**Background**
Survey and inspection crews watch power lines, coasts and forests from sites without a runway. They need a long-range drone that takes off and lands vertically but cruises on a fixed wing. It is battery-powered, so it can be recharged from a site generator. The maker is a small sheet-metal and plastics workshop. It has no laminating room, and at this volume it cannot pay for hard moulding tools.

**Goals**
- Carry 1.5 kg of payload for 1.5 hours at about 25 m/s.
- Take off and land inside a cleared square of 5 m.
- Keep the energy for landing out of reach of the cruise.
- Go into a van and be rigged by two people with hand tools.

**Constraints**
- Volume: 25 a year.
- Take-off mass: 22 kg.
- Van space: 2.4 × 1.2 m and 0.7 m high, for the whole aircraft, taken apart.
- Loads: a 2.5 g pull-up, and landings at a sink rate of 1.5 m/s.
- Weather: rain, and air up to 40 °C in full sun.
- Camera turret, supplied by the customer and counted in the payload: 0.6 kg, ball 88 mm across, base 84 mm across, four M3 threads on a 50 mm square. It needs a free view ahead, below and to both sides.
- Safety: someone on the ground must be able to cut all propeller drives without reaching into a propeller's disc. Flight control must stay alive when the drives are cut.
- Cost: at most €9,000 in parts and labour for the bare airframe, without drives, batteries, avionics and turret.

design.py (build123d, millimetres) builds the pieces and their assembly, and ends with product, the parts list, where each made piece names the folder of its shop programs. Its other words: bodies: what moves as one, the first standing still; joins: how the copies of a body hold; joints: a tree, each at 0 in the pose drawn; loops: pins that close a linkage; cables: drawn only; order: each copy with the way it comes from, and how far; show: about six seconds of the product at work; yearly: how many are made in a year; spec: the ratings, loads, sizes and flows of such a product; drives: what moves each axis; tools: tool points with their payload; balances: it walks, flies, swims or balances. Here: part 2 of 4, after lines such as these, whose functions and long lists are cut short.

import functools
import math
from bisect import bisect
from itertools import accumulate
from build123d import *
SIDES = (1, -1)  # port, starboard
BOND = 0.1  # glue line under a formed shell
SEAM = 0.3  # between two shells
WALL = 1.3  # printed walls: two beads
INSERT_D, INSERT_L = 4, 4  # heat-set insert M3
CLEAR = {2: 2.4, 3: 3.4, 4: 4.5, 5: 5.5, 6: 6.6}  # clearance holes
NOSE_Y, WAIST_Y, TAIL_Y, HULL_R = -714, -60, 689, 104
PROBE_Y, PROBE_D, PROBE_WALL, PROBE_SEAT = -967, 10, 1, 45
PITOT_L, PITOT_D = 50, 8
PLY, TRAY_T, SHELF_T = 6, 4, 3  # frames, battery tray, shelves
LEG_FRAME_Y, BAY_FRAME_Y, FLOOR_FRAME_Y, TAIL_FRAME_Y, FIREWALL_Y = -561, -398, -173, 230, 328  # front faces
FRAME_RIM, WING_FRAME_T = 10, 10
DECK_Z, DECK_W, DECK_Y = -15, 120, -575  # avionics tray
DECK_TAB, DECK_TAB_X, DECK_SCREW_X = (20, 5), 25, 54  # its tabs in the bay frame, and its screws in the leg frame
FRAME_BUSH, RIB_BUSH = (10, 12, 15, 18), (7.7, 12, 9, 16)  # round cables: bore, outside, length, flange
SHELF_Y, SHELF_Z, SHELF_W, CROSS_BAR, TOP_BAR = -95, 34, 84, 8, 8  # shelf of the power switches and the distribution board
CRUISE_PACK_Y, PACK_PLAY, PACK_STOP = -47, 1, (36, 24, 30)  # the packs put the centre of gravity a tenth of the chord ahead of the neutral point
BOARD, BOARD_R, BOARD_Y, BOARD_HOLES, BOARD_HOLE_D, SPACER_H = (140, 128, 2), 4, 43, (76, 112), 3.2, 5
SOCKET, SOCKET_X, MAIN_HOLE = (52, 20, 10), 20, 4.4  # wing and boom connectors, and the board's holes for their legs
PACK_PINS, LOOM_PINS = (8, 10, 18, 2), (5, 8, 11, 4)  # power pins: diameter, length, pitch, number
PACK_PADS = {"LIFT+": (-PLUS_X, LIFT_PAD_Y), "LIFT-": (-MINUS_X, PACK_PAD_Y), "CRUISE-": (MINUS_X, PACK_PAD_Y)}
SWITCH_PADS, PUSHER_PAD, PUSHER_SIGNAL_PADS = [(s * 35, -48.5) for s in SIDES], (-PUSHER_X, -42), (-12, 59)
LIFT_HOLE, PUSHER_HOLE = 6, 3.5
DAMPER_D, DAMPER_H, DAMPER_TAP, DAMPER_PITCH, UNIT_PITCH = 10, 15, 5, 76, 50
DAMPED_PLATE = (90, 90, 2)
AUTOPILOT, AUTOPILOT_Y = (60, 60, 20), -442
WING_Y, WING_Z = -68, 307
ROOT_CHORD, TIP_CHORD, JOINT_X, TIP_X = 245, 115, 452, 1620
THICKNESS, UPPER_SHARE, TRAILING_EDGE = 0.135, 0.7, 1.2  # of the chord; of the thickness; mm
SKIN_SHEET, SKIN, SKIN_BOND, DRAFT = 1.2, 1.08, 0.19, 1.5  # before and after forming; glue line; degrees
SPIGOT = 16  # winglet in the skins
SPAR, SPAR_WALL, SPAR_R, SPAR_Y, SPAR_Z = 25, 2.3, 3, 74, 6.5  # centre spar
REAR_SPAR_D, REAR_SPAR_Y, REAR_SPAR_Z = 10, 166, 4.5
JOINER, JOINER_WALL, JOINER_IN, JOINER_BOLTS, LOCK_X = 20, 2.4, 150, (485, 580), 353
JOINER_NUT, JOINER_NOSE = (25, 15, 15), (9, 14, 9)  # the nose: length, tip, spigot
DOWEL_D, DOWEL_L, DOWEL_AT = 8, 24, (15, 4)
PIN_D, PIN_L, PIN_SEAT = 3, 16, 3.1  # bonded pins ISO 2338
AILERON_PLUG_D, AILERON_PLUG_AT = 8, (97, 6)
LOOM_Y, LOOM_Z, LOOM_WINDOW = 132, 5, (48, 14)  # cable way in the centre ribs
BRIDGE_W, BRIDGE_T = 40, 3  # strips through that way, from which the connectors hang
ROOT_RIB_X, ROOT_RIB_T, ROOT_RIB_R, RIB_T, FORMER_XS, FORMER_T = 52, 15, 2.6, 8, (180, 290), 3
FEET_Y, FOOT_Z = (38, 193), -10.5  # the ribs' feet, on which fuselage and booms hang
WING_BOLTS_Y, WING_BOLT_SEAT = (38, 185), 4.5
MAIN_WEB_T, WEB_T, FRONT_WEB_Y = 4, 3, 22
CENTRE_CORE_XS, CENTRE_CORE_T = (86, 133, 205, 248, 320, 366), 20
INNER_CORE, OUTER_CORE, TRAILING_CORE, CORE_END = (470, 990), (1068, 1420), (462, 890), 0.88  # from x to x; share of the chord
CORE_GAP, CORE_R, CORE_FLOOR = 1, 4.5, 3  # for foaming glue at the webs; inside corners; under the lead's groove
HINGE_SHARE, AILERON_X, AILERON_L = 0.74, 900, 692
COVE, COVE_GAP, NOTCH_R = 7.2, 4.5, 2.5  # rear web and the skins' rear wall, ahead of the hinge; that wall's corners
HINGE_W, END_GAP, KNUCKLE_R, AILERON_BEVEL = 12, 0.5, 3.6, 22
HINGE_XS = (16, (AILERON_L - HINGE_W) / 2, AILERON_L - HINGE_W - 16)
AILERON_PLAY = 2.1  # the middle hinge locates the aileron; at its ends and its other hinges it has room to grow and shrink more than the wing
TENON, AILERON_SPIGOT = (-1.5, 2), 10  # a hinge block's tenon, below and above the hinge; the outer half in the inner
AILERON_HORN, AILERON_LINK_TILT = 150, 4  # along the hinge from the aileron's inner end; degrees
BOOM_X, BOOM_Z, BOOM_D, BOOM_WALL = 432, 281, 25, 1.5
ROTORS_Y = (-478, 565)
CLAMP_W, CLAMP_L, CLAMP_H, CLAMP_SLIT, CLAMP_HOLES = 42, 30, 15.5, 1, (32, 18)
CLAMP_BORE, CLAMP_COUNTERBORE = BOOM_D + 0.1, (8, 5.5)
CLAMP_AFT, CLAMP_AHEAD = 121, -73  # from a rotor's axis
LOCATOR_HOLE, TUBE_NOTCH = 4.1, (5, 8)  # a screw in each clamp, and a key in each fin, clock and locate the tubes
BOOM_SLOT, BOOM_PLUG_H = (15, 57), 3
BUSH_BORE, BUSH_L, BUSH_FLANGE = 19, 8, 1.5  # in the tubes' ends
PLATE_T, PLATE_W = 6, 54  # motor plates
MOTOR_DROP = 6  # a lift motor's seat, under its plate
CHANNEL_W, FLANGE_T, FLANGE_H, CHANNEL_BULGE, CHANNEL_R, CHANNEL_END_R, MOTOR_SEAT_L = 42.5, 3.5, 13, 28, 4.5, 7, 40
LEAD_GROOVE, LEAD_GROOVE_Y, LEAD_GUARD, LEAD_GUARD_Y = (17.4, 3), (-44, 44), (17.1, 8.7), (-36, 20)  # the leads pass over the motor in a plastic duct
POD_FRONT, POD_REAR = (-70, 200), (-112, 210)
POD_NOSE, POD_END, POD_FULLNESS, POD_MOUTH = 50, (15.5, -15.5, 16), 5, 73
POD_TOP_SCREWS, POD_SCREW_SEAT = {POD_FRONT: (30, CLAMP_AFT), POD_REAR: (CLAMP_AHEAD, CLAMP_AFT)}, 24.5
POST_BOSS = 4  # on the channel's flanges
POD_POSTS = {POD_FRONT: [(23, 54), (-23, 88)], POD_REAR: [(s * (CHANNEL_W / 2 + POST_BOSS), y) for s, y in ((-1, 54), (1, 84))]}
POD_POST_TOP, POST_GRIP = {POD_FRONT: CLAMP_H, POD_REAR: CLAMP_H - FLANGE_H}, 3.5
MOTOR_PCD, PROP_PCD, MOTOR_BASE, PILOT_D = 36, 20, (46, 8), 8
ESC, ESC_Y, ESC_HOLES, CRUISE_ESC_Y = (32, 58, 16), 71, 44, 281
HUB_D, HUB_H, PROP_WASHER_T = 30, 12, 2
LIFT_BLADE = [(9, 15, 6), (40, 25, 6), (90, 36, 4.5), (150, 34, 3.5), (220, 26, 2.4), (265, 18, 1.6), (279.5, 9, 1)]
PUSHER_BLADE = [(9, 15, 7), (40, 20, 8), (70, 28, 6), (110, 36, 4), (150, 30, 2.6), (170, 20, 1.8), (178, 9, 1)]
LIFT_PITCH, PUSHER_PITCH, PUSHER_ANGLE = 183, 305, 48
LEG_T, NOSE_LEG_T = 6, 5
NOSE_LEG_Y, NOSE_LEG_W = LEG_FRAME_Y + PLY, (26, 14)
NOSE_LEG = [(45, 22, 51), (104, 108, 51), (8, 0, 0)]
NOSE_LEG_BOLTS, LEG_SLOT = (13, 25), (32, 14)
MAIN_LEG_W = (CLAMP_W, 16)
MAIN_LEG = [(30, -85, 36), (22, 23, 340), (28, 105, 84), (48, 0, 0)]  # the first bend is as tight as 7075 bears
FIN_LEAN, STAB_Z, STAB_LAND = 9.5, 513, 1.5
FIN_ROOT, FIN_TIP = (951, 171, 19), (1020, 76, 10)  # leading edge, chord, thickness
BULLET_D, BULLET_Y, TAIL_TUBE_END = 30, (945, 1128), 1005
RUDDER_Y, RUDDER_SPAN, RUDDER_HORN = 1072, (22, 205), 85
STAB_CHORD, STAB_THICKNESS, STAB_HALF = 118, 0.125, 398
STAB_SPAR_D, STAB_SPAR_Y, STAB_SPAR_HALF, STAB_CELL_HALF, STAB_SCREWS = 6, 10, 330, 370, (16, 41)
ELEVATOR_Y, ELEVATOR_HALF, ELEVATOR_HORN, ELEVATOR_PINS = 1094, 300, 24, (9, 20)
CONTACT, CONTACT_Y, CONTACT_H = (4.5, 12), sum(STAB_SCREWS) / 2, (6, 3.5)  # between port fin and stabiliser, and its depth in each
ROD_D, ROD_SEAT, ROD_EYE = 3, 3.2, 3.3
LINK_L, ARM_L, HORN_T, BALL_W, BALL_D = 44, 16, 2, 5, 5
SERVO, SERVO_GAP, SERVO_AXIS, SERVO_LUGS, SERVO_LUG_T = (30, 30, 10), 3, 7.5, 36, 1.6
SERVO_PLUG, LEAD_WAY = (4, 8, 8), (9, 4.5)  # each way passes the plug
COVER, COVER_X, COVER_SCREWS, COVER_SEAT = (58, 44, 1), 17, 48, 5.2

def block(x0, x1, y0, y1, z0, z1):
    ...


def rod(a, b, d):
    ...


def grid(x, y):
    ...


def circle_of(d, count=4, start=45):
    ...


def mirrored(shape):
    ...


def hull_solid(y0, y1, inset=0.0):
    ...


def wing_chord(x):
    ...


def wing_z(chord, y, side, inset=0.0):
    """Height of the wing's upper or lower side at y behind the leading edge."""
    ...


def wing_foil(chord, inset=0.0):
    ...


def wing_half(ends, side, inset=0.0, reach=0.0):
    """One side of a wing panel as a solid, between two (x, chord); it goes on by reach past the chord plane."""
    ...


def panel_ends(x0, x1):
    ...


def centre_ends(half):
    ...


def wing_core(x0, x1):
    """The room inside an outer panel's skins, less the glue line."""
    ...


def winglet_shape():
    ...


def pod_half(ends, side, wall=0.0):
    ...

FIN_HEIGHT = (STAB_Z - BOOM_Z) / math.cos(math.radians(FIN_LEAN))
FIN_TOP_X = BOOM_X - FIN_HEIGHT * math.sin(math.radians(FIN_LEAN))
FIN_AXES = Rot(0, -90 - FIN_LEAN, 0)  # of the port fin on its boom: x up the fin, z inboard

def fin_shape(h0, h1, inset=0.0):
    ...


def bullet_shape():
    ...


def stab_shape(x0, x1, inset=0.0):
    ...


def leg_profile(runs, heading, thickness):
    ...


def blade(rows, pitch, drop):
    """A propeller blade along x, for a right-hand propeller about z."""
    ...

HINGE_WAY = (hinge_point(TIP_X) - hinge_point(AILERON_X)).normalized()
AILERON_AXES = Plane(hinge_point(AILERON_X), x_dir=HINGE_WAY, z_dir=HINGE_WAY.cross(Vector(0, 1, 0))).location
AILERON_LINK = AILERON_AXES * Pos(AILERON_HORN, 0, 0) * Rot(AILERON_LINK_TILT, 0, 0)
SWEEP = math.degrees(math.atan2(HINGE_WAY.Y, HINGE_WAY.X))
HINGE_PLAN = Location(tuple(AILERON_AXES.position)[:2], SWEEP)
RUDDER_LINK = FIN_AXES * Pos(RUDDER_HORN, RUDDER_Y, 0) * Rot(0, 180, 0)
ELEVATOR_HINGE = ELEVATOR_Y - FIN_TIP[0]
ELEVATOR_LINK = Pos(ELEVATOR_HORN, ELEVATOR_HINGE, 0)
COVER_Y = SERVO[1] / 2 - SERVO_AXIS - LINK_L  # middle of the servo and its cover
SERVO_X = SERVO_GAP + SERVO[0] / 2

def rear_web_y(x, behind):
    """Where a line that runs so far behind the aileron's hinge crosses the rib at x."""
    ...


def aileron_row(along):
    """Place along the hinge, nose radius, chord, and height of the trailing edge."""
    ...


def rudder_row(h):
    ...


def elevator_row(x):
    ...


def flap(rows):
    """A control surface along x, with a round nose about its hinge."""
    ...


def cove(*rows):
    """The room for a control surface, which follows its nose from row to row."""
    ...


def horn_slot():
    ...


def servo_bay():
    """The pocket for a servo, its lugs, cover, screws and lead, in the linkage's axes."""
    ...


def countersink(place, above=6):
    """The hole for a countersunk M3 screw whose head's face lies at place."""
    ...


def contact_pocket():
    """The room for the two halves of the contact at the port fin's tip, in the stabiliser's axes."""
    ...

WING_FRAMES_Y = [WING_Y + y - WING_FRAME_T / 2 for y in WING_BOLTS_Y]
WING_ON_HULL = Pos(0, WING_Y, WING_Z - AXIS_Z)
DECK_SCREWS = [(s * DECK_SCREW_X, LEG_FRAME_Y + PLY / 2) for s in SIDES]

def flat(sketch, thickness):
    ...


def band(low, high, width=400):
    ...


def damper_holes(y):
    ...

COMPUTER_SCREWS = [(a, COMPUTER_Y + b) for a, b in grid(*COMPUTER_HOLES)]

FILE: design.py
def avionics_tray_sketch():
    with BuildSketch() as tray:
        add(band(DECK_Y, BAY_FRAME_Y - SEAM, DECK_W))
        with Locations(*[(s * DECK_TAB_X, BAY_FRAME_Y) for s in SIDES]):
            RectangleRounded(DECK_TAB[0], 2 * DECK_TAB[1], 1.5)
        with Locations(*damper_holes(AUTOPILOT_Y), *COMPUTER_SCREWS, *DECK_SCREWS):
            Circle(CLEAR[3] / 2, mode=Mode.SUBTRACT)
    return tray.sketch


def make_avionics_tray():
    return flat(avionics_tray_sketch(), TRAY_T)


def make_board_shelf():
    with BuildSketch() as shelf:
        add(band(SHELF_Y - BOARD_Y, WING_FRAMES_Y[1] + WING_FRAME_T - BOARD_Y, SHELF_W))
        RectangleRounded(SHELF_W - 32, BOARD[1] - 10, 10, mode=Mode.SUBTRACT)
        with Locations(*grid(*BOARD_HOLES)):
            Circle(CLEAR[3] / 2, mode=Mode.SUBTRACT)
    return flat(shelf.sketch, SHELF_T)


def make_damped_plate():
    with BuildSketch() as plate:
        RectangleRounded(*DAMPED_PLATE[:2], 7)
        Circle(18, mode=Mode.SUBTRACT)
        with Locations(*grid(DAMPER_PITCH, DAMPER_PITCH), *grid(UNIT_PITCH, UNIT_PITCH)):
            Circle(CLEAR[3] / 2, mode=Mode.SUBTRACT)
    return flat(plate.sketch, DAMPED_PLATE[2])


def make_pack_stop():
    (width, length, height), wall = PACK_STOP, 4
    with BuildPart() as stop:
        with BuildSketch(Plane.YZ):
            Polygon((0, 0), (length, 0), (length, wall), (wall, height), (0, height), align=None)
        extrude(amount=width / 2, both=True)
        for s in SIDES:
            add(block(s * wall / 2, s * (width / 2 - wall), wall, length, wall, height), mode=Mode.SUBTRACT)
    return stop.part


def pin_row(pins):
    _, _, pitch, count = pins
    return [(k - (count - 1) / 2) * pitch for k in range(count)]


def make_power_board():
    with BuildSketch() as board:
        RectangleRounded(*BOARD[:2], BOARD_R)
        with Locations(*grid(*BOARD_HOLES)):
            Circle(BOARD_HOLE_D / 2, mode=Mode.SUBTRACT)
        with Locations(*[(s * SOCKET_X, WING_Y + LOOM_Y - BOARD_Y + y) for s in SIDES for y in pin_row(LOOM_PINS)]):
            Circle(MAIN_HOLE / 2, mode=Mode.SUBTRACT)
        for name, at in PACK_PADS.items():
            with Locations(at):
                Circle((LIFT_HOLE if "LIFT" in name else MAIN_HOLE) / 2, mode=Mode.SUBTRACT)
        with Locations(PUSHER_PAD):
            Circle(PUSHER_HOLE / 2, mode=Mode.SUBTRACT)
    return flat(board.sketch, BOARD[2])


PROBE_L = NOSE_Y + PROBE_SEAT - PROBE_Y - PITOT_L


def tube(d, wall, length):
    with BuildPart() as piece:
        with BuildSketch():
            Circle(d / 2)
            if wall:
                Circle(d / 2 - wall, mode=Mode.SUBTRACT)
        extrude(amount=length)
    return piece.part


def make_probe_tube():
    return tube(PROBE_D, PROBE_WALL, PROBE_L)


def leg(runs, heading, thickness, widths, tab):
    profile = leg_profile(runs, heading, thickness)
    end, (root, tip) = profile.bounding_box().max.Y + 1, widths
    with BuildPart() as piece:
        extrude(profile, amount=root, both=True)
        with BuildSketch(Plane.XY.offset(20)):
            Polygon((root / 2, -1), (root / 2, tab), (tip / 2, end), (-tip / 2, end), (-root / 2, tab), (-root / 2, -1), align=None)
        extrude(amount=-400, mode=Mode.INTERSECT)
    return piece.part


def make_nose_leg():
    with BuildPart() as piece:
        add(leg(NOSE_LEG, -90, NOSE_LEG_T, NOSE_LEG_W, 2 * NOSE_LEG_T))
        for down in NOSE_LEG_BOLTS:
            add(rod((0, -1, -down), (0, NOSE_LEG_T + 1, -down), CLEAR[5]), mode=Mode.SUBTRACT)
    return piece.part


def make_main_leg():
    with BuildPart() as piece:
        add(leg(MAIN_LEG, 0, LEG_T, MAIN_LEG_W, CLAMP_L))
        for x, y in grid(*CLAMP_HOLES):
            add(rod((x, y + CLAMP_L / 2, -1), (x, y + CLAMP_L / 2, LEG_T + 1), CLEAR[4]), mode=Mode.SUBTRACT)
    return piece.part


# ---------------------------------------------------------------- wing

PANEL_X = JOINT_X + SEAM
WEB_START, WEB_END = PANEL_X + RIB_T + 0.1, TIP_X - SPIGOT - SEAM
BOOM_RIBS_X = [BOOM_X + s * CLAMP_HOLES[0] / 2 - RIB_T / 2 for s in (-1, 1)]
MAIN_WEB_Y = SPAR_Y - JOINER / 2 - MAIN_WEB_T
REAR_WEB = Pos(WEB_START, rear_web_y(WEB_START, -COVE), 0) * Rot(0, 0, SWEEP) * Plane.XZ.location * Pos(0.3, 0, 0)
BRIDGE_Z = LOOM_Z + LOOM_WINDOW[1] / 2 - BOND - BRIDGE_T


def centre_openings(side):
    """What is routed out of the centre wing's upper or lower skin."""
    with BuildSketch() as openings:
        for s in SIDES:
            if side > 0:
                with Locations(*[(s * ROOT_RIB_X, y) for y in WING_BOLTS_Y]):
                    Circle(5.5)
                continue
            with Locations(*[(s * ROOT_RIB_X, y) for y in FEET_Y]):
                RectangleRounded(ROOT_RIB_T + 3, CLAMP_L + 3, 3)
            with Locations(*[(s * (BOOM_X + 5), y) for y in FEET_Y]):
                RectangleRounded(CLAMP_W + 12, CLAMP_L + 3, 3)
            with Locations((s * BOOM_X, LOOM_Y)):
                RectangleRounded(SOCKET[1] + 2, SOCKET[0] + 4, 5)
            with Locations((s * LOCK_X, SPAR_Y)):
                Circle(5.5)
        if side < 0:
            with Locations((0, LOOM_Y)):
                RectangleRounded(2 * SOCKET_X + SOCKET[1] + 4, SOCKET[0] + 4, 5)
    return openings.sketch


def servo_opening():
    """What is routed out of the port panel's lower skin."""
    with BuildSketch() as opening:
        with Locations(HINGE_PLAN * Pos(AILERON_HORN - COVER_X, COVER_Y + 0.4)):
            RectangleRounded(COVER[0] + 1.2, COVER[1] + 1.2, 3)
    return opening.sketch


def hinge_openings():
    """What is routed out of the port panel's upper skin, for the hinge blocks to reach the rear web."""
    with BuildSketch() as openings:
        with Locations(*[HINGE_PLAN * Pos(x + HINGE_W / 2, -2) for x in HINGE_XS]):
            RectangleRounded(HINGE_W + 1.5, 10, 2.6)
    return openings.sketch


def aileron_notch(side, inset=0.0):
    """The room for the aileron: the skins are formed round it, with draft, and close the panel there."""
    wires = []
    for z in (-7, 30):
        more = z * math.tan(math.radians(DRAFT)) - NOTCH_R
        x0, x1, y = -END_GAP - more, AILERON_L + END_GAP + more, -COVE_GAP - more
        plan = Wire.make_polygon([(x0, y), (x1, y), (x1, 100), (x0, 100)])
        wires.append(HINGE_PLAN * Pos(0, 0, side * z) * plan.offset_2d(NOTCH_R + inset))
    return Solid.make_loft(wires, ruled=True)


def wing_hump(inset=0.0):
    """The fuselage's back where it passes over the wing; its two ends have draft."""
    front = [(inset + z * math.tan(math.radians(DRAFT)), z) for z in (-5, 40)]
    ends = Face(Wire.make_polygon([(-HULL_R, y, z) for y, z in front + [(ROOT_CHORD - y, z) for y, z in front[::-1]]]))
    return WING_ON_HULL.inverse() * hull_solid(WING_Y - 20, WING_Y + ROOT_CHORD + 20, inset) & Solid.extrude(ends, (2 * HULL_R, 0, 0))


def centre_form(side, beyond=0.0, inset=0.0):
    """The outer shape of a centre skin, or with inset the room inside it."""
    with BuildPart() as form:
        add(wing_half(centre_ends(JOINT_X + beyond), side, inset, 6 if inset else 3))
        if side > 0:
            add(wing_hump(inset))
    return form.part


def panel_form(side, beyond=0.0, inset=0.0):
    with BuildPart() as form:
        add(wing_half(panel_ends(PANEL_X - beyond, TIP_X + beyond), side, inset, 6 if inset else 3))
        add(aileron_notch(side, inset), mode=Mode.SUBTRACT)
    return form.part


def skin(form, side, openings=None):
    with BuildPart() as piece:
        add(form(side))
        add(block(-2000, 2000, -20, 300, side * SEAM / 2, -side * 50), mode=Mode.SUBTRACT)
        add(form(side, 5, SKIN), mode=Mode.SUBTRACT)
        if openings:
            extrude(openings, amount=40, both=True, mode=Mode.SUBTRACT)
    return piece.part


def make_centre_upper_skin():
    return skin(centre_form, 1, centre_openings(1))


def make_centre_lower_skin():
    return skin(centre_form, -1, centre_openings(-1))


@functools.cache
def panel_skin(side):
    return skin(panel_form, side, servo_opening() if side < 0 else hinge_openings())


def make_port_upper_skin():
    return panel_skin(1)


def make_port_lower_skin():
    return panel_skin(-1)


def make_starboard_upper_skin():
    return mirrored(panel_skin(1))


def make_starboard_lower_skin():
    return mirrored(panel_skin(-1))


def rib_face(chord):
    return Plane.YZ.to_local_coords(Face(wing_foil(chord, SKIN + SKIN_BOND)))


def centre_rib_sketch(feet):
    with BuildSketch() as rib:
        add(rib_face(ROOT_CHORD))
        with Locations(*[(y, FOOT_Z / 2) for y in FEET_Y]):
            if feet:
                Rectangle(CLAMP_L, -FOOT_Z)
        with Locations((SPAR_Y, SPAR_Z)):
            RectangleRounded(SPAR + 0.2, SPAR + 0.2, SPAR_R + 0.1, mode=Mode.SUBTRACT)
        with Locations((REAR_SPAR_Y, REAR_SPAR_Z)):
            Circle(REAR_SPAR_D / 2 + 0.1, mode=Mode.SUBTRACT)
        with Locations((LOOM_Y, LOOM_Z)):
            RectangleRounded(*LOOM_WINDOW, 4, mode=Mode.SUBTRACT)
    return rib.sketch


def rib_pin_hole(thickness):
    """A pin through rib and rear spar sets each metal rib's station."""
    return rod((REAR_SPAR_Y, -20, thickness / 2), (REAR_SPAR_Y, 30, thickness / 2), PIN_SEAT)


def root_rib_sketch():
    with BuildSketch() as rib:
        add(centre_rib_sketch(True))
        with Locations(*[(y, WING_BOLT_SEAT + 15) for y in WING_BOLTS_Y]):
            RectangleRounded(16, 30, ROOT_RIB_R, mode=Mode.SUBTRACT)  # seats of the wing bolts' heads
        with Locations(*[(y, wing_z(ROOT_CHORD, y, -1, SKIN + SKIN_BOND)) for y in [foot + s * (CLAMP_L / 2 + ROOT_RIB_R) for foot in FEET_Y for s in SIDES]]):
            Circle(ROOT_RIB_R, mode=Mode.SUBTRACT)  # reliefs for the cutter beside the feet
    return rib.sketch


def make_root_rib():
    with BuildPart() as rib:
        extrude(root_rib_sketch(), amount=ROOT_RIB_T, dir=(0, 0, 1))
        for y in WING_BOLTS_Y:
            add(rod((y, FOOT_Z - 1, ROOT_RIB_T / 2), (y, WING_BOLT_SEAT + 1, ROOT_RIB_T / 2), CLEAR[6]), mode=Mode.SUBTRACT)
        add(rib_pin_hole(ROOT_RIB_T), mode=Mode.SUBTRACT)
    return rib.part


RIB_TAPS_Y = [y + s * CLAMP_HOLES[1] / 2 for y in FEET_Y for s in SIDES]


def boom_rib_sketch():
    with BuildSketch() as rib:
        add(centre_rib_sketch(True))
        with Locations(DOWEL_AT):
            Circle(DOWEL_D / 2 + 0.015, mode=Mode.SUBTRACT)
        with Locations(AILERON_PLUG_AT):
            Circle(RIB_BUSH[1] / 2 + BOND, mode=Mode.SUBTRACT)
    return rib.sketch


def make_boom_rib():
    with BuildPart() as rib:
        extrude(boom_rib_sketch(), amount=RIB_T, dir=(0, 0, 1))
        for y in RIB_TAPS_Y:
            add(rod((y, FOOT_Z, RIB_T / 2), (y, FOOT_Z + 13, RIB_T / 2), 4), mode=Mode.SUBTRACT)
        add(rib_pin_hole(RIB_T), mode=Mode.SUBTRACT)
    return rib.part


def make_centre_former():
    return flat(centre_rib_sketch(False), FORMER_T)


def centre_core_sketch():
    front = AILERON_PLUG_AT[0] - 6  # the aileron's lead moves forward here
    back = LOOM_Y + LOOM_WINDOW[0] / 2
    with BuildSketch() as core:
        add(centre_rib_sketch(False))
        with Locations(((front + back) / 2, LOOM_Z)):
            RectangleRounded(back - front, LOOM_WINDOW[1], 4, mode=Mode.SUBTRACT)
        Rectangle(2 * CORE_R, ROOT_CHORD, mode=Mode.SUBTRACT)  # a blunt nose
    return core.sketch


def make_centre_core():
    return flat(centre_core_sketch(), CENTRE_CORE_T)


def bridge(length):
    with BuildSketch() as strip:
        Rectangle(length, BRIDGE_W)
    return flat(strip.sketch, BRIDGE_T)


def make_centre_bridge():
    return bridge(2 * ROOT_RIB_X + ROOT_RIB_T)


def make_boom_bridge():
    return bridge(CLAMP_HOLES[0] + RIB_T)


def box_section(size, wall, r, length):
    with BuildPart() as piece:
        with BuildSketch(Plane.YZ):
            RectangleRounded(size, size, r)
            if r > wall:
                RectangleRounded(size - 2 * wall, size - 2 * wall, r - wall, mode=Mode.SUBTRACT)
            else:
                Rectangle(size - 2 * wall, size - 2 * wall, mode=Mode.SUBTRACT)
        extrude(amount=length / 2, both=True)
    return piece.part


def make_centre_spar():
    with BuildPart() as spar:
        add(box_section(SPAR, SPAR_WALL, SPAR_R, 2 * JOINT_X))
        for s in SIDES:
            add(rod((s * LOCK_X, 0, 0), (s * LOCK_X, 0, -SPAR), CLEAR[5]), mode=Mode.SUBTRACT)
    return spar.part


RIB_PIN_XS = [s * x for s in SIDES for x in (ROOT_RIB_X, *[x + RIB_T / 2 for x in BOOM_RIBS_X])]


def make_rear_spar():
    with BuildPart() as spar:
        add(tube(REAR_SPAR_D, 1, 2 * JOINT_X))
        for x in RIB_PIN_XS:
            add(rod((-REAR_SPAR_D, 0, JOINT_X + x), (REAR_SPAR_D, 0, JOINT_X + x), PIN_SEAT), mode=Mode.SUBTRACT)
    return spar.part


def make_joiner():
    """Bonded to the main spar over their whole lap; the bolts draw its near wall against nuts inside it."""
    with BuildPart() as joiner:
        add(box_section(JOINER, JOINER_WALL, JOINER_WALL, 2 * JOINER_IN))
        add(rod((LOCK_X - JOINT_X, 0, 0), (LOCK_X - JOINT_X, 0, -JOINER), CLEAR[5]), mode=Mode.SUBTRACT)
        for x in JOINER_BOLTS:
            add(rod((x - JOINT_X, -JOINER, 0), (x - JOINT_X, JOINER, 0), CLEAR[5]), mode=Mode.SUBTRACT)
    return joiner.part


def make_joiner_nose():
    """Leads the joiner into the centre spar."""
    length, tip, spigot = JOINER_NOSE
    with BuildPart() as nose:
        for z, size in ((0, JOINER - 0.2), (length, tip)):
            with BuildSketch(Plane.XY.offset(z)):
                RectangleRounded(size, size, JOINER_WALL)
        loft()
        with BuildSketch():
            RectangleRounded(*JOINER_NUT[1:], 1)
        extrude(amount=-spigot)
    return nose.part


def make_joiner_nut():
    with BuildPart() as nut:
        Box(*JOINER_NUT)
        Hole(2.5)
    return nut.part


def panel_root_sketch():
    with BuildSketch() as rib:
        add(rib_face(wing_chord(PANEL_X + RIB_T)))
        with Locations((SPAR_Y, SPAR_Z)):
            RectangleRounded(JOINER + 0.2, JOINER + 0.2, JOINER_WALL + 0.1, mode=Mode.SUBTRACT)
        with Locations(DOWEL_AT):
            Circle(DOWEL_D / 2 - 0.015, mode=Mode.SUBTRACT)
        with Locations(AILERON_PLUG_AT):
            Circle(AILERON_PLUG_D / 2 + 0.1, mode=Mode.SUBTRACT)
        with Locations((LOOM_Y, LOOM_Z)):
            RectangleRounded(*LOOM_WINDOW, 4, mode=Mode.SUBTRACT)
    return rib.sketch


def make_panel_root_rib():
    return flat(panel_root_sketch(), RIB_T)


def web_sketch(ys, stretch=1.0):
    """A spar web from the root rib to the winglet, between the skins; ys gives the y of its two faces at each x."""
    xs = [WEB_START + (WEB_END - WEB_START) * k / 6 for k in range(7)]
    edges = [[((x - WEB_START) * stretch, side * min(side * wing_z(wing_chord(x), y, side, SKIN + SKIN_BOND) for y in ys(x))) for x in xs] for side in SIDES]
    with BuildSketch() as web:
        with BuildLine():
            for points in edges:
                Spline(*points)
            for k in (0, -1):
                Line(edges[0][k], edges[1][k])
        make_face()
    return web.sketch


def make_main_spar():
    with BuildSketch() as web:
        add(web_sketch(lambda x: (MAIN_WEB_Y, MAIN_WEB_Y + MAIN_WEB_T)))
        with Locations(*[(x - WEB_START, SPAR_Z) for x in JOINER_BOLTS]):
            Circle(CLEAR[5] / 2, mode=Mode.SUBTRACT)
    return flat(web.sketch, MAIN_WEB_T)


def make_front_web():
    return flat(web_sketch(lambda x: (FRONT_WEB_Y, FRONT_WEB_Y + WEB_T)), WEB_T)


def make_rear_web():
    with BuildSketch() as web:
        add(web_sketch(lambda x: (rear_web_y(x, -COVE - WEB_T), rear_web_y(x, -COVE)), 1 / HINGE_WAY.X))
        for x in HINGE_XS:  # mortises for the hinge blocks
            at = (REAR_WEB.inverse() * AILERON_AXES * Pos(x + HINGE_W / 2, -COVE, sum(TENON) / 2)).position
            with Locations((at.X, at.Y)):
                Rectangle(HINGE_W + 2 * BOND, TENON[1] - TENON[0] + 2 * BOND, mode=Mode.SUBTRACT)
    return flat(web.sketch, WEB_T)


def core_corners(xs):
    """The corners of a core on the lower skin, from the inner front one round by the outer end."""
    if xs == TRAILING_CORE:
        front, back = (lambda x: rear_web_y(x, 1.5 * CORE_GAP - COVE)), (lambda x: CORE_END * wing_chord(x))
    else:
        front, back = (lambda x: MAIN_WEB_Y + MAIN_WEB_T + 1.5 * CORE_GAP), (lambda x: rear_web_y(x, -COVE - WEB_T - CORE_GAP / 2))
    return [Vector(x, y(x), wing_z(wing_chord(x), y(x), -1, SKIN + SKIN_BOND)) for x, y in zip((*xs, *xs[::-1]), (front, front, back, back))]


def core_axes(xs):
    """A core's place in the port wing: its flat underside, which is bedded in foaming glue, is its z = 0."""
    a, b, c, d = core_corners(xs)
    plane = Plane(a, x_dir=b - a, z_dir=(b - a).cross(d - a))
    return plane.offset(max(plane.to_local_coords(c).Z, 0)).location


def core_point(xs, at):
    at = (core_axes(xs).inverse() * Pos(at)).position
    return at.X, at.Y


def core_plan(xs):
    with BuildSketch() as plan:
        Polygon(*[core_point(xs, corner) for corner in core_corners(xs)], align=None)
        if xs == INNER_CORE:  # round the joiner
            with Locations((0, 0)):
                RectangleRounded(2 * (JOINT_X + JOINER_IN + 2 - xs[0]), 2 * (JOINER + CORE_GAP), CORE_R, mode=Mode.SUBTRACT)
    return plan.sketch


def core_groove():
    """The plan of the aileron lead's groove in the inner core."""
    ends = Vector(JOINT_X, *AILERON_PLUG_AT), (AILERON_LINK * Pos(-SERVO_GAP - SERVO[0], -LINK_L, 0)).position
    with BuildSketch() as groove:
        a, b = [Vector(core_point(INNER_CORE, end)) for end in ends]
        SlotCenterPoint((a + b) / 2, b, LEAD_WAY[0])
    return groove.sketch


@functools.cache
def panel_core(xs):
    with BuildPart() as core:
        extrude(core_plan(xs), amount=40, dir=(0, 0, 1))
        add(core_axes(xs).inverse() * wing_core(xs[0] - 5, xs[1] + 5), mode=Mode.INTERSECT)
        if xs == INNER_CORE:
            extrude(Pos(0, 0, CORE_FLOOR) * core_groove(), amount=40, dir=(0, 0, 1), mode=Mode.SUBTRACT)
    return core.part


def make_port_inner_core():
    return panel_core(INNER_CORE)


def make_port_outer_core():
    return panel_core(OUTER_CORE)


def make_port_trailing_core():
    return panel_core(TRAILING_CORE)


def make_starboard_inner_core():
    return mirrored(panel_core(INNER_CORE))


def make_starboard_outer_core():
    return mirrored(panel_core(OUTER_CORE))


def make_starboard_trailing_core():
    return mirrored(panel_core(TRAILING_CORE))


@functools.cache
def make_port_winglet():
    with BuildPart() as winglet:
        add(Pos(SEAM, 0, 0) * winglet_shape())
        add(wing_core(TIP_X - SPIGOT, TIP_X + 2))
    return winglet.part


def make_starboard_winglet():
    return mirrored(make_port_winglet())


def aileron_cell(first, last, inset=WALL):
    cells = []
    for x, r, chord, rise in (aileron_row(first), aileron_row(last)):
        half = lambda y: r + (TRAILING_EDGE / 2 - r) * y / chord - inset
        ys = (KNUCKLE_R + END_GAP + inset, chord * (r - inset - 0.7) / (r - TRAILING_EDGE / 2))
        cells.append(Wire.make_polygon([(x, y, rise * y / chord + s * half(y)) for y, s in ((ys[0], 1), (ys[1], 1), (ys[1], -1), (ys[0], -1))]))
    return Solid.make_loft(cells, ruled=True)


def hinge_notch(x, play=END_GAP):
    return block(x - play, x + HINGE_W + play, -20, KNUCKLE_R + END_GAP, -20, 20)


def aileron(first, last):
    """The outer half is bonded into the inner one, which carries the horn."""
    with BuildPart() as piece:
        add(flap([aileron_row(first), aileron_row(last)]))
        with BuildSketch(Plane.YZ):  # the nose is bevelled for the throw
            with BuildLine():
                nose = CenterArc((0, 0), KNUCKLE_R, 180 - AILERON_BEVEL, 2 * AILERON_BEVEL)
                top, bottom = nose @ 0 - (nose % 0) * 12, nose @ 1 + (nose % 1) * 12
                Polyline(nose @ 1, bottom, (100, bottom.Y), (100, top.Y), top, nose @ 0)
            make_face()
        extrude(amount=AILERON_L + 1, both=True, mode=Mode.INTERSECT)
        if first > AILERON_HORN:
            add(aileron_cell(first + 3, last + 1), mode=Mode.SUBTRACT)
            add(aileron_cell(first - AILERON_SPIGOT, first + 1, WALL + BOND))
        else:
            add(aileron_cell(first - 1, last + 1) - block(AILERON_HORN - 8, AILERON_HORN + 8, -20, 60, -20, 20), mode=Mode.SUBTRACT)
        add(rod((first - 1, 0, 0), (last + 1, 0, 0), ROD_SEAT), mode=Mode.SUBTRACT)
        add([hinge_notch(x, play) for x, play in zip(HINGE_XS, (AILERON_PLAY, END_GAP, AILERON_PLAY))], mode=Mode.SUBTRACT)
        add(Pos(AILERON_HORN, 0, 0) * Rot(AILERON_LINK_TILT, 0, 0) * horn_slot(), mode=Mode.SUBTRACT)
    return piece.part


def make_port_inner_aileron():
    return aileron(AILERON_PLAY, AILERON_L / 2 - 0.05)


def make_port_outer_aileron():
    return aileron(AILERON_L / 2 + 0.05, AILERON_L - AILERON_PLAY)


def make_starboard_inner_aileron():
    return mirrored(make_port_inner_aileron())


def make_starboard_outer_aileron():
    return mirrored(make_port_outer_aileron())


def make_hinge_block():
    """Its tenon is bonded through the wing's rear web, or the stabiliser's rear wall."""
    low, high = TENON
    with BuildPart() as hinge:
        with BuildSketch():
            Polygon((0, low), (0, KNUCKLE_R), (-COVE, KNUCKLE_R), (-COVE, high), (-COVE - WEB_T, high), (-COVE - WEB_T, low), align=None)
            Circle(KNUCKLE_R)
            Circle(ROD_EYE / 2, mode=Mode.SUBTRACT)
        extrude(amount=HINGE_W)
    return hinge.part


def make_port_servo_frame():
    """Bridges from the main spar to the rear web."""
    to_link, room = AILERON_LINK.inverse(), SKIN + 2 * SEAM
    with BuildPart() as frame:
        with BuildSketch(Plane.XY.offset(-COVER_SEAT)):
            with Locations((-COVER_X, COVER_Y)):
                RectangleRounded(*COVER[:2], 3)
        extrude(amount=30)
        add(block(-COVER_X - COVER[0] / 2, -COVER_X + COVER[0] / 2, -2 * LINK_L, 0, -2, 20))
        add(to_link * wing_half(panel_ends(AILERON_X, OUTER_CORE[1]), 1, room, 20), mode=Mode.INTERSECT)
        add(to_link * block(AILERON_X, TIP_X, -10, MAIN_WEB_Y + MAIN_WEB_T + 0.1, -50, 50), mode=Mode.SUBTRACT)
        add(Rot(-AILERON_LINK_TILT, 0, 0) * block(-100, 100, -COVE - WEB_T - 0.1, 50, -50, 50), mode=Mode.SUBTRACT)
        add(mirrored(servo_bay()), mode=Mode.SUBTRACT)
    return frame.part


def make_starboard_servo_frame():
    return mirrored(make_port_servo_frame())


# The hinge rods go in dry and carry no torque. They are captive: between the wing's end walls, in the stabiliser's blind eyes, and under the stabiliser
ELEVATOR_ROD_L = 2 * (ELEVATOR_HALF + 12)
RUDDER_ROD_START, RUDDER_ROD_L = RUDDER_SPAN[0] - 12, 223


def make_aileron_rod():
    return tube(ROD_D, 0, AILERON_L)


def make_elevator_rod():
    return tube(ROD_D, 0, ELEVATOR_ROD_L)


def make_rudder_rod():
    return tube(ROD_D, 0, RUDDER_ROD_L)


def make_horn():
    with BuildSketch() as horn:
        Polygon((-3.5, 2.5), (-3.5, -2.5), (-1.5, -7), (-3.3, 1 - ARM_L), (3.3, -ARM_L), (12, -3), (12, 2.5), align=None)
        with Locations((0, ROD_SEAT / 2)):
            SlotCenterToCenter(ROD_SEAT, ROD_SEAT, rotation=90, mode=Mode.SUBTRACT)  # sits on the hinge rod
        with Locations((0, -ARM_L)):
            Circle(3.5)
            Circle(1, mode=Mode.SUBTRACT)
    return flat(horn.sketch, HORN_T)


def make_servo_cover():
    with BuildSketch() as cover:
        RectangleRounded(*COVER[:2], 3)
        with Locations(*[(s * COVER_SCREWS / 2, 0) for s in SIDES]):
            Circle(CLEAR[2] / 2, mode=Mode.SUBTRACT)
        with Locations((-COVER_X, -LINK_L - COVER_Y)):
            SlotOverall(18, 4, rotation=90, mode=Mode.SUBTRACT)  # for the servo's arm
    return flat(cover.sketch, COVER[2])


# ---------------------------------------------------------------- booms and pods

BOOM_START, BOOM_END = ROTORS_Y[0] + CLAMP_AFT - CLAMP_L / 2 - 1, ROTORS_Y[1] + CLAMP_AHEAD + CLAMP_L / 2 + 1
TAIL_TUBE_START = ROTORS_Y[1] + CLAMP_AFT - CLAMP_L / 2 - 1
SLOT_ALONG = WING_Y + LOOM_Y - BOOM_START
LOCATORS_ALONG = [y - BOOM_START for y in (ROTORS_Y[0] + CLAMP_AFT, *[WING_Y + y for y in FEET_Y], ROTORS_Y[1] + CLAMP_AHEAD)]
TAIL_LOCATOR, TAIL_TUBE_L = ROTORS_Y[1] + CLAMP_AFT - TAIL_TUBE_START, TAIL_TUBE_END - TAIL_TUBE_START
ESC_SCREWS = [(0, ESC_Y + s * ESC_HOLES / 2) for s in SIDES]

def make_boom():
    with BuildPart() as boom:
        with BuildSketch(Plane.XZ):
            Circle(BOOM_D / 2)
            Circle(BOOM_D / 2 - BOOM_WALL, mode=Mode.SUBTRACT)
        extrude(amount=BOOM_START - BOOM_END)
        with BuildSketch():
            with Locations((0, SLOT_ALONG)):
                SlotOverall(BOOM_SLOT[1], BOOM_SLOT[0], rotation=90)  # for the boom's plug
        extrude(amount=BOOM_D, mode=Mode.SUBTRACT)
        for y in LOCATORS_ALONG:
            add(rod((0, y, 0), (-BOOM_D, y, 0), LOCATOR_HOLE), mode=Mode.SUBTRACT)
    return boom.part


def make_tube_bush():
    """Guards the leads at a tube's end; its flange lies on z = 0."""
    bore, outside = BUSH_BORE / 2, BOOM_D / 2 - BOOM_WALL - 0.15
    with BuildPart() as bush:
        with BuildSketch(Plane.XZ):
            Polygon((bore, -BUSH_L), (outside - 0.4, -BUSH_L), (outside, 0.4 - BUSH_L), (outside, 0), (BOOM_D / 2, 0), (BOOM_D / 2, BUSH_FLANGE), (bore + 1, BUSH_FLANGE), (bore, BUSH_FLANGE - 1), align=None)
        revolve(axis=Axis.Z)
    return bush.part


def make_motor_spacer():
    with BuildSketch() as disc:
        Circle(MOTOR_BASE[0] / 2)
        Circle(10, mode=Mode.SUBTRACT)
        with Locations(*circle_of(MOTOR_PCD)):
            Circle(CLEAR[4] / 2, mode=Mode.SUBTRACT)
    return flat(disc.sketch, MOTOR_DROP)


def make_lead_guard():
    """A closed duct along z, which keeps the leads off the rear plate and its motor."""
    width, height = LEAD_GUARD
    with BuildSketch() as duct:
        RectangleRounded(width, height, 1.5)
        RectangleRounded(width - 2 * WALL, height - 2 * WALL, 0.5, mode=Mode.SUBTRACT)
    return flat(duct.sketch, LEAD_GUARD_Y[1] - LEAD_GUARD_Y[0])


def make_tail_tube():
    width, depth = TUBE_NOTCH
    with BuildPart() as piece:
        add(tube(BOOM_D, BOOM_WALL, TAIL_TUBE_L))
        add(rod((0, 0, TAIL_LOCATOR), (-BOOM_D, 0, TAIL_LOCATOR), LOCATOR_HOLE), mode=Mode.SUBTRACT)
        with BuildSketch(Plane.XZ):  # for the fin's key
            with Locations((0, TAIL_TUBE_L)):
                SlotOverall(2 * depth, width, rotation=90)
        extrude(amount=-BOOM_D, mode=Mode.SUBTRACT)
    return piece.part


LOCATOR, HEAD_M4 = Pos(-CLAMP_W / 2, 0, 0) * Rot(0, -90, 0), 8.96  # ISO 10642


def make_boom_clamp():
    """A slit collar: the screws that hang it from rib or plate also draw it shut. The tip of a sunk screw in its closed side enters a hole in the tube."""
    with BuildPart() as clamp:
        Box(CLAMP_W, CLAMP_L, 2 * CLAMP_H)
        Cylinder(CLAMP_BORE / 2, CLAMP_L, rotation=(90, 0, 0), mode=Mode.SUBTRACT)
        chamfer(clamp.edges().filter_by(GeomType.CIRCLE), 0.5)
        with Locations((CLAMP_W / 2, 0)):
            Box(CLAMP_W, CLAMP_L, CLAMP_SLIT, mode=Mode.SUBTRACT)
        with Locations(Plane.XY.offset(-CLAMP_H).rotated((180, 0, 0))):
            with GridLocations(*CLAMP_HOLES, 2, 2):
                CounterBoreHole(CLEAR[4] / 2, CLAMP_COUNTERBORE[0] / 2, CLAMP_COUNTERBORE[1])
        with Locations(LOCATOR):
            CounterSinkHole(2, HEAD_M4 / 2, CLAMP_W / 2, 90)
    return clamp.part


def plate_holes(ends):
    """The holes through a motor plate: x, y, diameter; those of 3 and 4 are tapped."""
    clamps = [CLAMP_AFT] if ends == POD_FRONT else [CLAMP_AHEAD, CLAMP_AFT]
    return ([(x, at + y, 4) for at in clamps for x, y in grid(*CLAMP_HOLES)] + [(0, y, 3) for y in POD_TOP_SCREWS[ends]]
            + [(x, y, CLEAR[4]) for x, y in circle_of(MOTOR_PCD)] + [(x, y, CLEAR[3]) for x, y in ESC_SCREWS])


def make_front_motor_plate():
    wide, narrow, end = PLATE_W / 2, CLAMP_W / 2, CLAMP_AFT + CLAMP_L / 2
    side = [(wide, 0), (wide, end - CLAMP_L - 12), (narrow, end - CLAMP_L), (narrow, end)]
    with BuildSketch() as plate:
        Polygon(*side, *[(-x, y) for x, y in side[::-1]], align=None)
        Circle(wide)
        Circle(5, mode=Mode.SUBTRACT)
        for x, y, d in plate_holes(POD_FRONT) + [(x, y, 3) for x, y in POD_POSTS[POD_FRONT]]:
            with Locations((x, y)):
                Circle(d / 2, mode=Mode.SUBTRACT)
    return flat(plate.sketch, PLATE_T)


CHANNEL_Y, POST_TAP = (CLAMP_AHEAD - CLAMP_L / 2, CLAMP_AFT + CLAMP_L / 2), 8


def strip(ys, width, r):
    with BuildSketch() as plan:
        with Locations((0, sum(ys) / 2)):
            RectangleRounded(width, abs(ys[1] - ys[0]), r)
    return plan.sketch


def channel_plan():
    with BuildSketch() as plan:
        add(strip(CHANNEL_Y, CHANNEL_W + 2 * FLANGE_T, CHANNEL_END_R))
        Circle(CHANNEL_BULGE)
        with Locations(*POD_POSTS[POD_REAR]):
            Circle(POST_BOSS)
        fillet(plan.vertices().filter_by(lambda v: CLAMP_AHEAD < v.Y < CLAMP_AFT and abs(abs(v.X) - CHANNEL_W / 2 - FLANGE_T) < 0.01), CHANNEL_R)
    return plan.sketch


def channel_pockets():
    """What is milled from under the rear plate, each with the height that it reaches: down to the motor's seat, to the clamps' seats, and the leads' groove."""
    front, back = CHANNEL_Y[0] - 12, CHANNEL_Y[1] + 12
    with BuildSketch() as inside:
        add(strip((front, back), CHANNEL_W, CHANNEL_R))
        Circle(MOTOR_BASE[0] / 2 + 0.6)
    return [(inside.sketch, -MOTOR_DROP), (strip((front, -MOTOR_SEAT_L / 2), CHANNEL_W, CHANNEL_R), 0), (strip((MOTOR_SEAT_L / 2, back), CHANNEL_W, CHANNEL_R), 0),
            (strip(LEAD_GROOVE_Y, LEAD_GROOVE[0], CHANNEL_R), LEAD_GROOVE[1])]


def make_rear_motor_plate():
    """Its z = 0 lies on the clamps."""
    with BuildPart() as channel:
        extrude(Pos(0, 0, -FLANGE_H) * channel_plan(), amount=FLANGE_H + PLATE_T, dir=(0, 0, 1))
        for plan, z in channel_pockets():
            extrude(Pos(0, 0, z) * plan, amount=2 * FLANGE_H, dir=(0, 0, -1), mode=Mode.SUBTRACT)
        for x, y, d in plate_holes(POD_REAR):
            add(rod((x, y, -MOTOR_DROP - 1), (x, y, PLATE_T), d), mode=Mode.SUBTRACT)
        for x, y in POD_POSTS[POD_REAR]:
            add(rod((x, y, -FLANGE_H), (x, y, POST_TAP - FLANGE_H), 3), mode=Mode.SUBTRACT)
    return channel.part


def pod_shell(ends, side):
    with BuildPart() as shell:
        add(pod_half(ends, side))
        add(pod_half(ends, side, WALL), mode=Mode.SUBTRACT)
        Box(4 * PLATE_W, 4 * ends[1], SEAM, mode=Mode.SUBTRACT)
        if side > 0:
            for y in POD_TOP_SCREWS[ends]:
                add(rod((0, y, CLAMP_H + PLATE_T), (0, y, 40), 10) & pod_half(ends, side, WALL / 2))
                add(countersink(Pos(0, y, POD_SCREW_SEAT)), mode=Mode.SUBTRACT)
        else:
            top = POD_POST_TOP[ends]
            for x, y in POD_POSTS[ends]:
                add((rod((x, y, -30), (x, y, -5), 9) & pod_half(ends, side, WALL / 2)) + rod((x, y, -8), (x, y, top), 9))
                add(rod((x, y, -30), (x, y, top - POST_GRIP), 6.2) + rod((x, y, -8), (x, y, top), CLEAR[3]), mode=Mode.SUBTRACT)
            add(rod((0, 0, -30), (0, 0, 0), POD_MOUTH), mode=Mode.SUBTRACT)
            with BuildSketch():
                with Locations(*[(x, ESC_Y) for x in (-9, 0, 9)]):
                    SlotOverall(40, 4, rotation=90)  # cooling air and drain
            extrude(amount=-30, mode=Mode.SUBTRACT)
        if ends == POD_REAR:
            add(rod((0, ends[0] - 5, 0), (0, CLAMP_AHEAD, 0), BOOM_D + 1), mode=Mode.SUBTRACT)
    return shell.part


def make_front_pod_top():
    return pod_shell(POD_FRONT, 1)


def make_front_pod_bottom():
    return pod_shell(POD_FRONT, -1)


def make_rear_pod_top():
    return pod_shell(POD_REAR, 1)


def make_rear_pod_bottom():
    return pod_shell(POD_REAR, -1)


# ---------------------------------------------------------------- tail

FIN_TOP = STAB_Z - STAB_LAND - BOOM_Z
STAB_ON_BOOM = Pos(-BOOM_X, FIN_TIP[0], STAB_Z - BOOM_Z)
STAB_SCREW_X, STAB_SCREW_SEAT = round(FIN_TOP_X + 0.5, 1), 3.9


def servo_block():
    """The solid part of a hollow surface, round a servo's bay."""
    return block(COVER_X - COVER[0] / 2 - 2, COVER_X + COVER[0] / 2 + 2, COVER_Y - COVER[1] / 2 - 2, 50, -20, 20)


@functools.cache
def fin_shell():
    cell = fin_shape(BULLET_D / 2 + 2, FIN_HEIGHT - 22, WALL) & block(0, FIN_HEIGHT, 900, RUDDER_Y - 10, -20, 20)
    with BuildPart() as fin:
        add(FIN_AXES * fin_shape(4, FIN_HEIGHT + 5) & block(-100, 100, BULLET_Y[0], BULLET_Y[1] - 9, -20, FIN_TOP))
        add(bullet_shape())
        add(FIN_AXES * cell - RUDDER_LINK * servo_block(), mode=Mode.SUBTRACT)
        add(rod((0, BULLET_Y[0], 0), (0, TAIL_TUBE_END + 0.1, 0), BOOM_D + 0.3), mode=Mode.SUBTRACT)
        add(rod((0, TAIL_TUBE_END, 0), (0, TAIL_TUBE_END + 40, 0), BOOM_D - 5), mode=Mode.SUBTRACT)
        add(FIN_AXES * block(0, BULLET_D / 2 + 4, TAIL_TUBE_END + 1, TAIL_TUBE_END + 35, -4, 4), mode=Mode.SUBTRACT)
        add(FIN_AXES * Pos(0, RUDDER_Y, 0) * cove(*map(rudder_row, RUDDER_SPAN)), mode=Mode.SUBTRACT)
        add(FIN_AXES * rod((RUDDER_ROD_START - 0.5, RUDDER_Y, 0), (FIN_HEIGHT + 5, RUDDER_Y, 0), ROD_EYE), mode=Mode.SUBTRACT)
        add(RUDDER_LINK * servo_bay(), mode=Mode.SUBTRACT)
        key = TUBE_NOTCH[0] / 2 - 0.05  # in the tail tube's notch
        add(block(-key, key, TAIL_TUBE_END - TUBE_NOTCH[1] + TUBE_NOTCH[0] / 2, TAIL_TUBE_END + 1, BOOM_WALL - BOOM_D / 2, -BOOM_D / 2 - 1))
        for y in STAB_SCREWS:
            add(STAB_ON_BOOM * rod((STAB_SCREW_X, y, 0), (STAB_SCREW_X, y, -STAB_LAND - INSERT_L - 2), INSERT_D), mode=Mode.SUBTRACT)
    return fin.part


def make_port_fin():
    with BuildPart() as fin:
        add(fin_shell())
        add(STAB_ON_BOOM * contact_pocket(), mode=Mode.SUBTRACT)  # with the way for the elevator's lead
        add(FIN_AXES * rod(*[(FIN_HEIGHT - down, FIN_TIP[0] + CONTACT_Y, 0) for down in (25, 6)], 4), mode=Mode.SUBTRACT)
    return fin.part


def make_starboard_fin():
    return mirrored(fin_shell())


def make_port_rudder():
    with BuildPart() as rudder:
        add(flap([rudder_row(h) for h in RUDDER_SPAN]))
        add(rod((0, 0, 0), (FIN_HEIGHT, 0, 0), ROD_SEAT), mode=Mode.SUBTRACT)
        add(Pos(RUDDER_HORN, 0, 0) * Rot(0, 180, 0) * horn_slot(), mode=Mode.SUBTRACT)
    return rudder.part


def make_starboard_rudder():
    return mirrored(make_port_rudder())


def stabiliser(servo):
    gable = Face(Wire.make_polygon([(x, STAB_SPAR_Y + 5, z) for x, z in ((-2, 20), (STAB_CELL_HALF - 30, 20), (STAB_CELL_HALF, 0), (STAB_CELL_HALF - 30, -20), (-2, -20))]))
    cell = stab_shape(-1, STAB_HALF, WALL) & Solid.extrude(gable, (0, ELEVATOR_HINGE - STAB_SPAR_Y - 15, 0))
    with BuildPart() as half:
        add(stab_shape(0.05, STAB_HALF))
        add(cell - ELEVATOR_LINK * servo_block() if servo else cell, mode=Mode.SUBTRACT)
        add(rod((0, STAB_SPAR_Y, 0), (STAB_SPAR_HALF + 1, STAB_SPAR_Y, 0), STAB_SPAR_D + 0.2), mode=Mode.SUBTRACT)
        add(Pos(0, ELEVATOR_HINGE, 0) * cove(*[elevator_row(ELEVATOR_HALF * k / 4) for k in range(5)]), mode=Mode.SUBTRACT)
        for ahead, high in ((COVE, KNUCKLE_R), (COVE + WEB_T + BOND, TENON[1])):  # half of the mortise for the middle hinge
            add(block(-1, HINGE_W / 2 + BOND, ELEVATOR_HINGE - ahead, ELEVATOR_HINGE, TENON[0] - BOND, high + BOND), mode=Mode.SUBTRACT)
        add(rod((0, ELEVATOR_HINGE, 0), (ELEVATOR_ROD_L / 2 + END_GAP, ELEVATOR_HINGE, 0), ROD_EYE), mode=Mode.SUBTRACT)
        add(block(FIN_TOP_X - 5.5, STAB_HALF + 1, -5, STAB_CHORD, -20, -STAB_LAND), mode=Mode.SUBTRACT)  # land for the fin
        for y in STAB_SCREWS:
            add(countersink(Pos(STAB_SCREW_X, y, STAB_SCREW_SEAT)), mode=Mode.SUBTRACT)
        if servo:
            add(ELEVATOR_LINK * servo_bay(), mode=Mode.SUBTRACT)
            add(contact_pocket(), mode=Mode.SUBTRACT)
            add(block(STAB_CELL_HALF - 35, STAB_SCREW_X, CONTACT_Y - LEAD_WAY[0] / 2, CONTACT_Y + LEAD_WAY[0] / 2, -LEAD_WAY[1] / 2, LEAD_WAY[1] / 2), mode=Mode.SUBTRACT)
    return half.part


def make_port_stabiliser():
    return stabiliser(True)


def make_starboard_stabiliser():
    return mirrored(stabiliser(False))


def make_stabiliser_spar():
    return tube(STAB_SPAR_D, 0, 2 * STAB_SPAR_HALF)


def elevator(horn):
    """The two halves are pinned and bonded to each other behind the middle hinge."""
    with BuildPart() as half:
        add(flap([elevator_row(x) for x in (0.05, ELEVATOR_HALF / 2, ELEVATOR_HALF)]))
        add(hinge_notch(-HINGE_W / 2), mode=Mode.SUBTRACT)
        for y in ELEVATOR_PINS:
            add(rod((0, y, 0), (PIN_L / 2 + 0.5, y, 0), ROD_SEAT), mode=Mode.SUBTRACT)
        add(rod((0, 0, 0), (STAB_HALF, 0, 0), ROD_SEAT), mode=Mode.SUBTRACT)
        if horn:
            add(Pos(ELEVATOR_HORN, 0, 0) * horn_slot(), mode=Mode.SUBTRACT)
    return half.part


def make_port_elevator():
    return elevator(True)


def make_starboard_elevator():
    return mirrored(elevator(False))


# ---------------------------------------------------------------- bought parts

def unit(size, taps=(), r=3):
    """A boxed unit that stands on z = 0, with tapped holes M3 in its base."""
    with BuildPart() as case:
        with BuildSketch():
            RectangleRounded(*size[:2], r)
        extrude(amount=size[2])
        chamfer(case.edges().group_by(Axis.Z)[-1], min(r / 3, 1))
        for x, y in taps:
            add(rod((x, y, 0), (x, y, 6), 3), mode=Mode.SUBTRACT)
    return case.part


def make_screw(kind, d, length):
    head, height, key = {"ISO4762": {2: (3.8, 2, 1.5), 3: (5.5, 3, 2.5), 4: (7, 4, 3), 5: (8.5, 5, 4), 6: (10, 6, 5)},
                         "ISO7380": {3: (5.7, 1.65, 2), 4: (7.6, 2.2, 2.5), 5: (9.5, 2.75, 3)},
                         "ISO10642": {3: (6.72, 0, 2), 4: (HEAD_M4, 0, 2.5)}, "TAPPING": {2.2: (4.2, 1.8, 1.2)}}[kind][d]
    r, tip = d / 2, [(0, -length), (0.4 * d, -length), (d / 2, 0.1 * d - length)]
    with BuildPart() as screw:
        with BuildSketch(Plane.XZ):
            with BuildLine():
                if kind == "ISO10642":
                    Polyline(*tip, (r, r - head / 2), (head / 2, 0), (0, 0), close=True)
                elif kind == "ISO4762":
                    Polyline(*tip, (r, 0), (head / 2, 0), (head / 2, 0.9 * height), (head / 2 - 0.1 * height, height), (0, height), close=True)
                else:
                    Polyline((0.65 * key, height), (0, height), *tip, (r, 0), (head / 2, 0), (head / 2, 0.15 * height))
                    RadiusArc((head / 2, 0.15 * height), (0.65 * key, height), -0.55 * head)
            make_face()
        revolve(axis=Axis.Z)
        with BuildSketch(Plane.XY.offset(height)):
            RegularPolygon(key / 2, 6, major_radius=False)
        extrude(amount=-0.5 * d if kind != "TAPPING" else -1, mode=Mode.SUBTRACT)
    return screw.part


def make_lock_nut():
    d, flats, height = 3, 5.5, 4
    with BuildPart() as nut:
        with BuildSketch():
            RegularPolygon(flats / 2, 6, major_radius=False)
        extrude(amount=height - 1.55)
        Cylinder(0.47 * flats, height, align=(Align.CENTER, Align.CENTER, Align.MIN))
        Hole(d / 2)
    return nut.part


def make_nut(d):
    flats, height = {2: (4, 1.6), 3: (5.5, 2.4)}[d]
    with BuildPart() as nut:
        with BuildSketch():
            RegularPolygon(flats / 2, 6, major_radius=False)
            Circle(d / 2, mode=Mode.SUBTRACT)
        extrude(amount=height)
    return nut.part


def make_insert():
    with BuildPart() as insert:
        Cylinder(INSERT_D / 2, INSERT_L, align=(Align.CENTER, Align.CENTER, Align.MAX))
        Hole(1.5)
    return insert.part


def make_dowel(d, length):
    with BuildPart() as dowel:
        add(tube(d, 0, length))
        chamfer(dowel.edges().filter_by(GeomType.CIRCLE), d / 10)
    return dowel.part


BELL_BOSS = 9


def bearing_seats(size):
    return 1.5, size[1] - BELL_BOSS - 0.5 - size[4]


def make_motor_base(size):
    """Origin on the mounting face; the propeller lies toward +z."""
    (d, h), (low, high), (shaft, race, width) = MOTOR_BASE, bearing_seats(size), size[2:5]
    with BuildPart() as base:
        add(rod((0, 0, 0), (0, 0, h), d))
        add(rod((0, 0, 0), (0, 0, high + width), race + 3))
        Hole(race / 2 - 2)
        add(rod((0, 0, 0), (0, 0, low + width), race), mode=Mode.SUBTRACT)
        add(rod((0, 0, high), (0, 0, high + width), race), mode=Mode.SUBTRACT)
        with Locations(*circle_of(MOTOR_PCD)):
            Hole(2)
    return base.part


def make_motor_stator(size):
    d, h, _, race, *_ = size
    with BuildPart() as stator:
        with BuildSketch(Plane.XY.offset(MOTOR_BASE[1] + 3)):
            Circle(d / 2 - 15)
            with PolarLocations(d / 2 - 11.5, 18):
                Rectangle(13, 4.4)
            Circle((race + 3) / 2, mode=Mode.SUBTRACT)
        extrude(amount=h - MOTOR_BASE[1] - BELL_BOSS - 4)
    return stator.part


def make_motor_bearing(size):
    shaft, race, width = size[2:5]
    return tube(race, (race - shaft) / 2, width)


def make_motor_bell(size):
    (d, h), r, pilot, low = size[:2], size[2] / 2, PILOT_D / 2, MOTOR_BASE[1] + 0.5
    with BuildPart() as bell:
        with BuildSketch(Plane.XZ):
            Polygon((0, 0.3), (r + 1.2, 0.3), (r + 1.2, 1.4), (r - 0.01, 1.4), (r - 0.01, h - BELL_BOSS), (13.5, h - BELL_BOSS), (13.5, h - 3), (d / 2 - 4, h - 5), (d / 2 - 4, low), (d / 2, low),
                    (d / 2, h - 4), (d / 2 - 2, h - 2), (HUB_D / 2, h), (pilot, h), (pilot, h + size[5] - 0.5), (pilot - 0.5, h + size[5]), (0, h + size[5]), align=None)
        revolve(axis=Axis.Z)
        for x, y in circle_of(d / 2 + 10, 6, 0):
            add(rod((x, y, h - 8), (x, y, h + 1), d / 2 - 21), mode=Mode.SUBTRACT)  # cooling air
        for x, y in circle_of(PROP_PCD):
            add(rod((x, y, h - BELL_BOSS - 1), (x, y, h), 3), mode=Mode.SUBTRACT)
    return bell.part


def propeller(rows, pitch, drop):
    with BuildPart() as prop:
        add(rod((0, 0, 0), (0, 0, HUB_H), HUB_D))
        with Locations(Pos(0, 0, HUB_H / 2), Pos(0, 0, HUB_H / 2) * Rot(0, 0, 180)):
            add(blade(rows, pitch, drop))
        Hole(PILOT_D / 2 + 0.02)
        with Locations(*circle_of(PROP_PCD)):
            Hole(1.6)
    return prop.part


@functools.cache
def make_right_hand_rotor():
    return propeller(LIFT_BLADE, LIFT_PITCH, 0)


def make_left_hand_rotor():
    return mirrored(make_right_hand_rotor())


def make_pusher_propeller():
    return propeller(PUSHER_BLADE, PUSHER_PITCH, 3)


def make_hub_plate():
    with BuildSketch() as plate:
        Circle(HUB_D / 2)
        with Locations(*circle_of(PROP_PCD)):
            Circle(CLEAR[3] / 2, mode=Mode.SUBTRACT)
    return flat(plate.sketch, PROP_WASHER_T)


def make_servo_case():
    """Origin on the output's axis, in the plane of the arm."""
    length, width, height = SERVO
    y = COVER_Y + LINK_L
    with BuildPart() as case:
        with Locations((SERVO_X, y)):
            Box(*SERVO)
            chamfer(case.edges().filter_by(Axis.X), 1)
            Box(8, SERVO_LUGS + 6, SERVO_LUG_T)
        with Locations(*[(SERVO_X, y + s * SERVO_LUGS / 2) for s in SIDES]):
            Hole(CLEAR[2] / 2)
        add(rod((0, 0, 0), (SERVO_GAP + 4, 0, 0), 5.1), mode=Mode.SUBTRACT)
        add(Pos(SERVO_GAP + length, 0, 0) * Rot(0, 90, 0) * plug_nose(SERVO_PLUG), mode=Mode.SUBTRACT)
    return case.part


def make_servo_arm():
    with BuildPart() as arm:
        with BuildSketch(Plane.YZ):
            with Locations((0, -ARM_L / 2)):
                SlotCenterToCenter(ARM_L, 6, rotation=90)
            Circle(4)
            with Locations((0, -ARM_L)):
                Circle(1, mode=Mode.SUBTRACT)
        extrude(amount=HORN_T / 2, both=True)
        add(rod((0, 0, 0), (SERVO_GAP - 0.2, 0, 0), 7))
        add(rod((0, 0, 0), (SERVO_GAP + 3.9, 0, 0), 5))
    return arm.part


LINK_SHANK = (9, 19)  # from the ball's centre to the ends of the thread


def make_link_eye():
    """The ball's axis is z; the shank runs along +y."""
    with BuildPart() as eye:
        Cylinder(4, 3)
        add(block(-2, 2, 3, LINK_SHANK[0], -1.5, 1.5))
        add(rod((0, LINK_SHANK[0] - 2, 0), (0, LINK_SHANK[1], 0), 5))
        Sphere(BALL_D / 2 + 0.05, mode=Mode.SUBTRACT)
        add(rod((0, LINK_SHANK[0], 0), (0, LINK_SHANK[1], 0), 3), mode=Mode.SUBTRACT)
    return eye.part
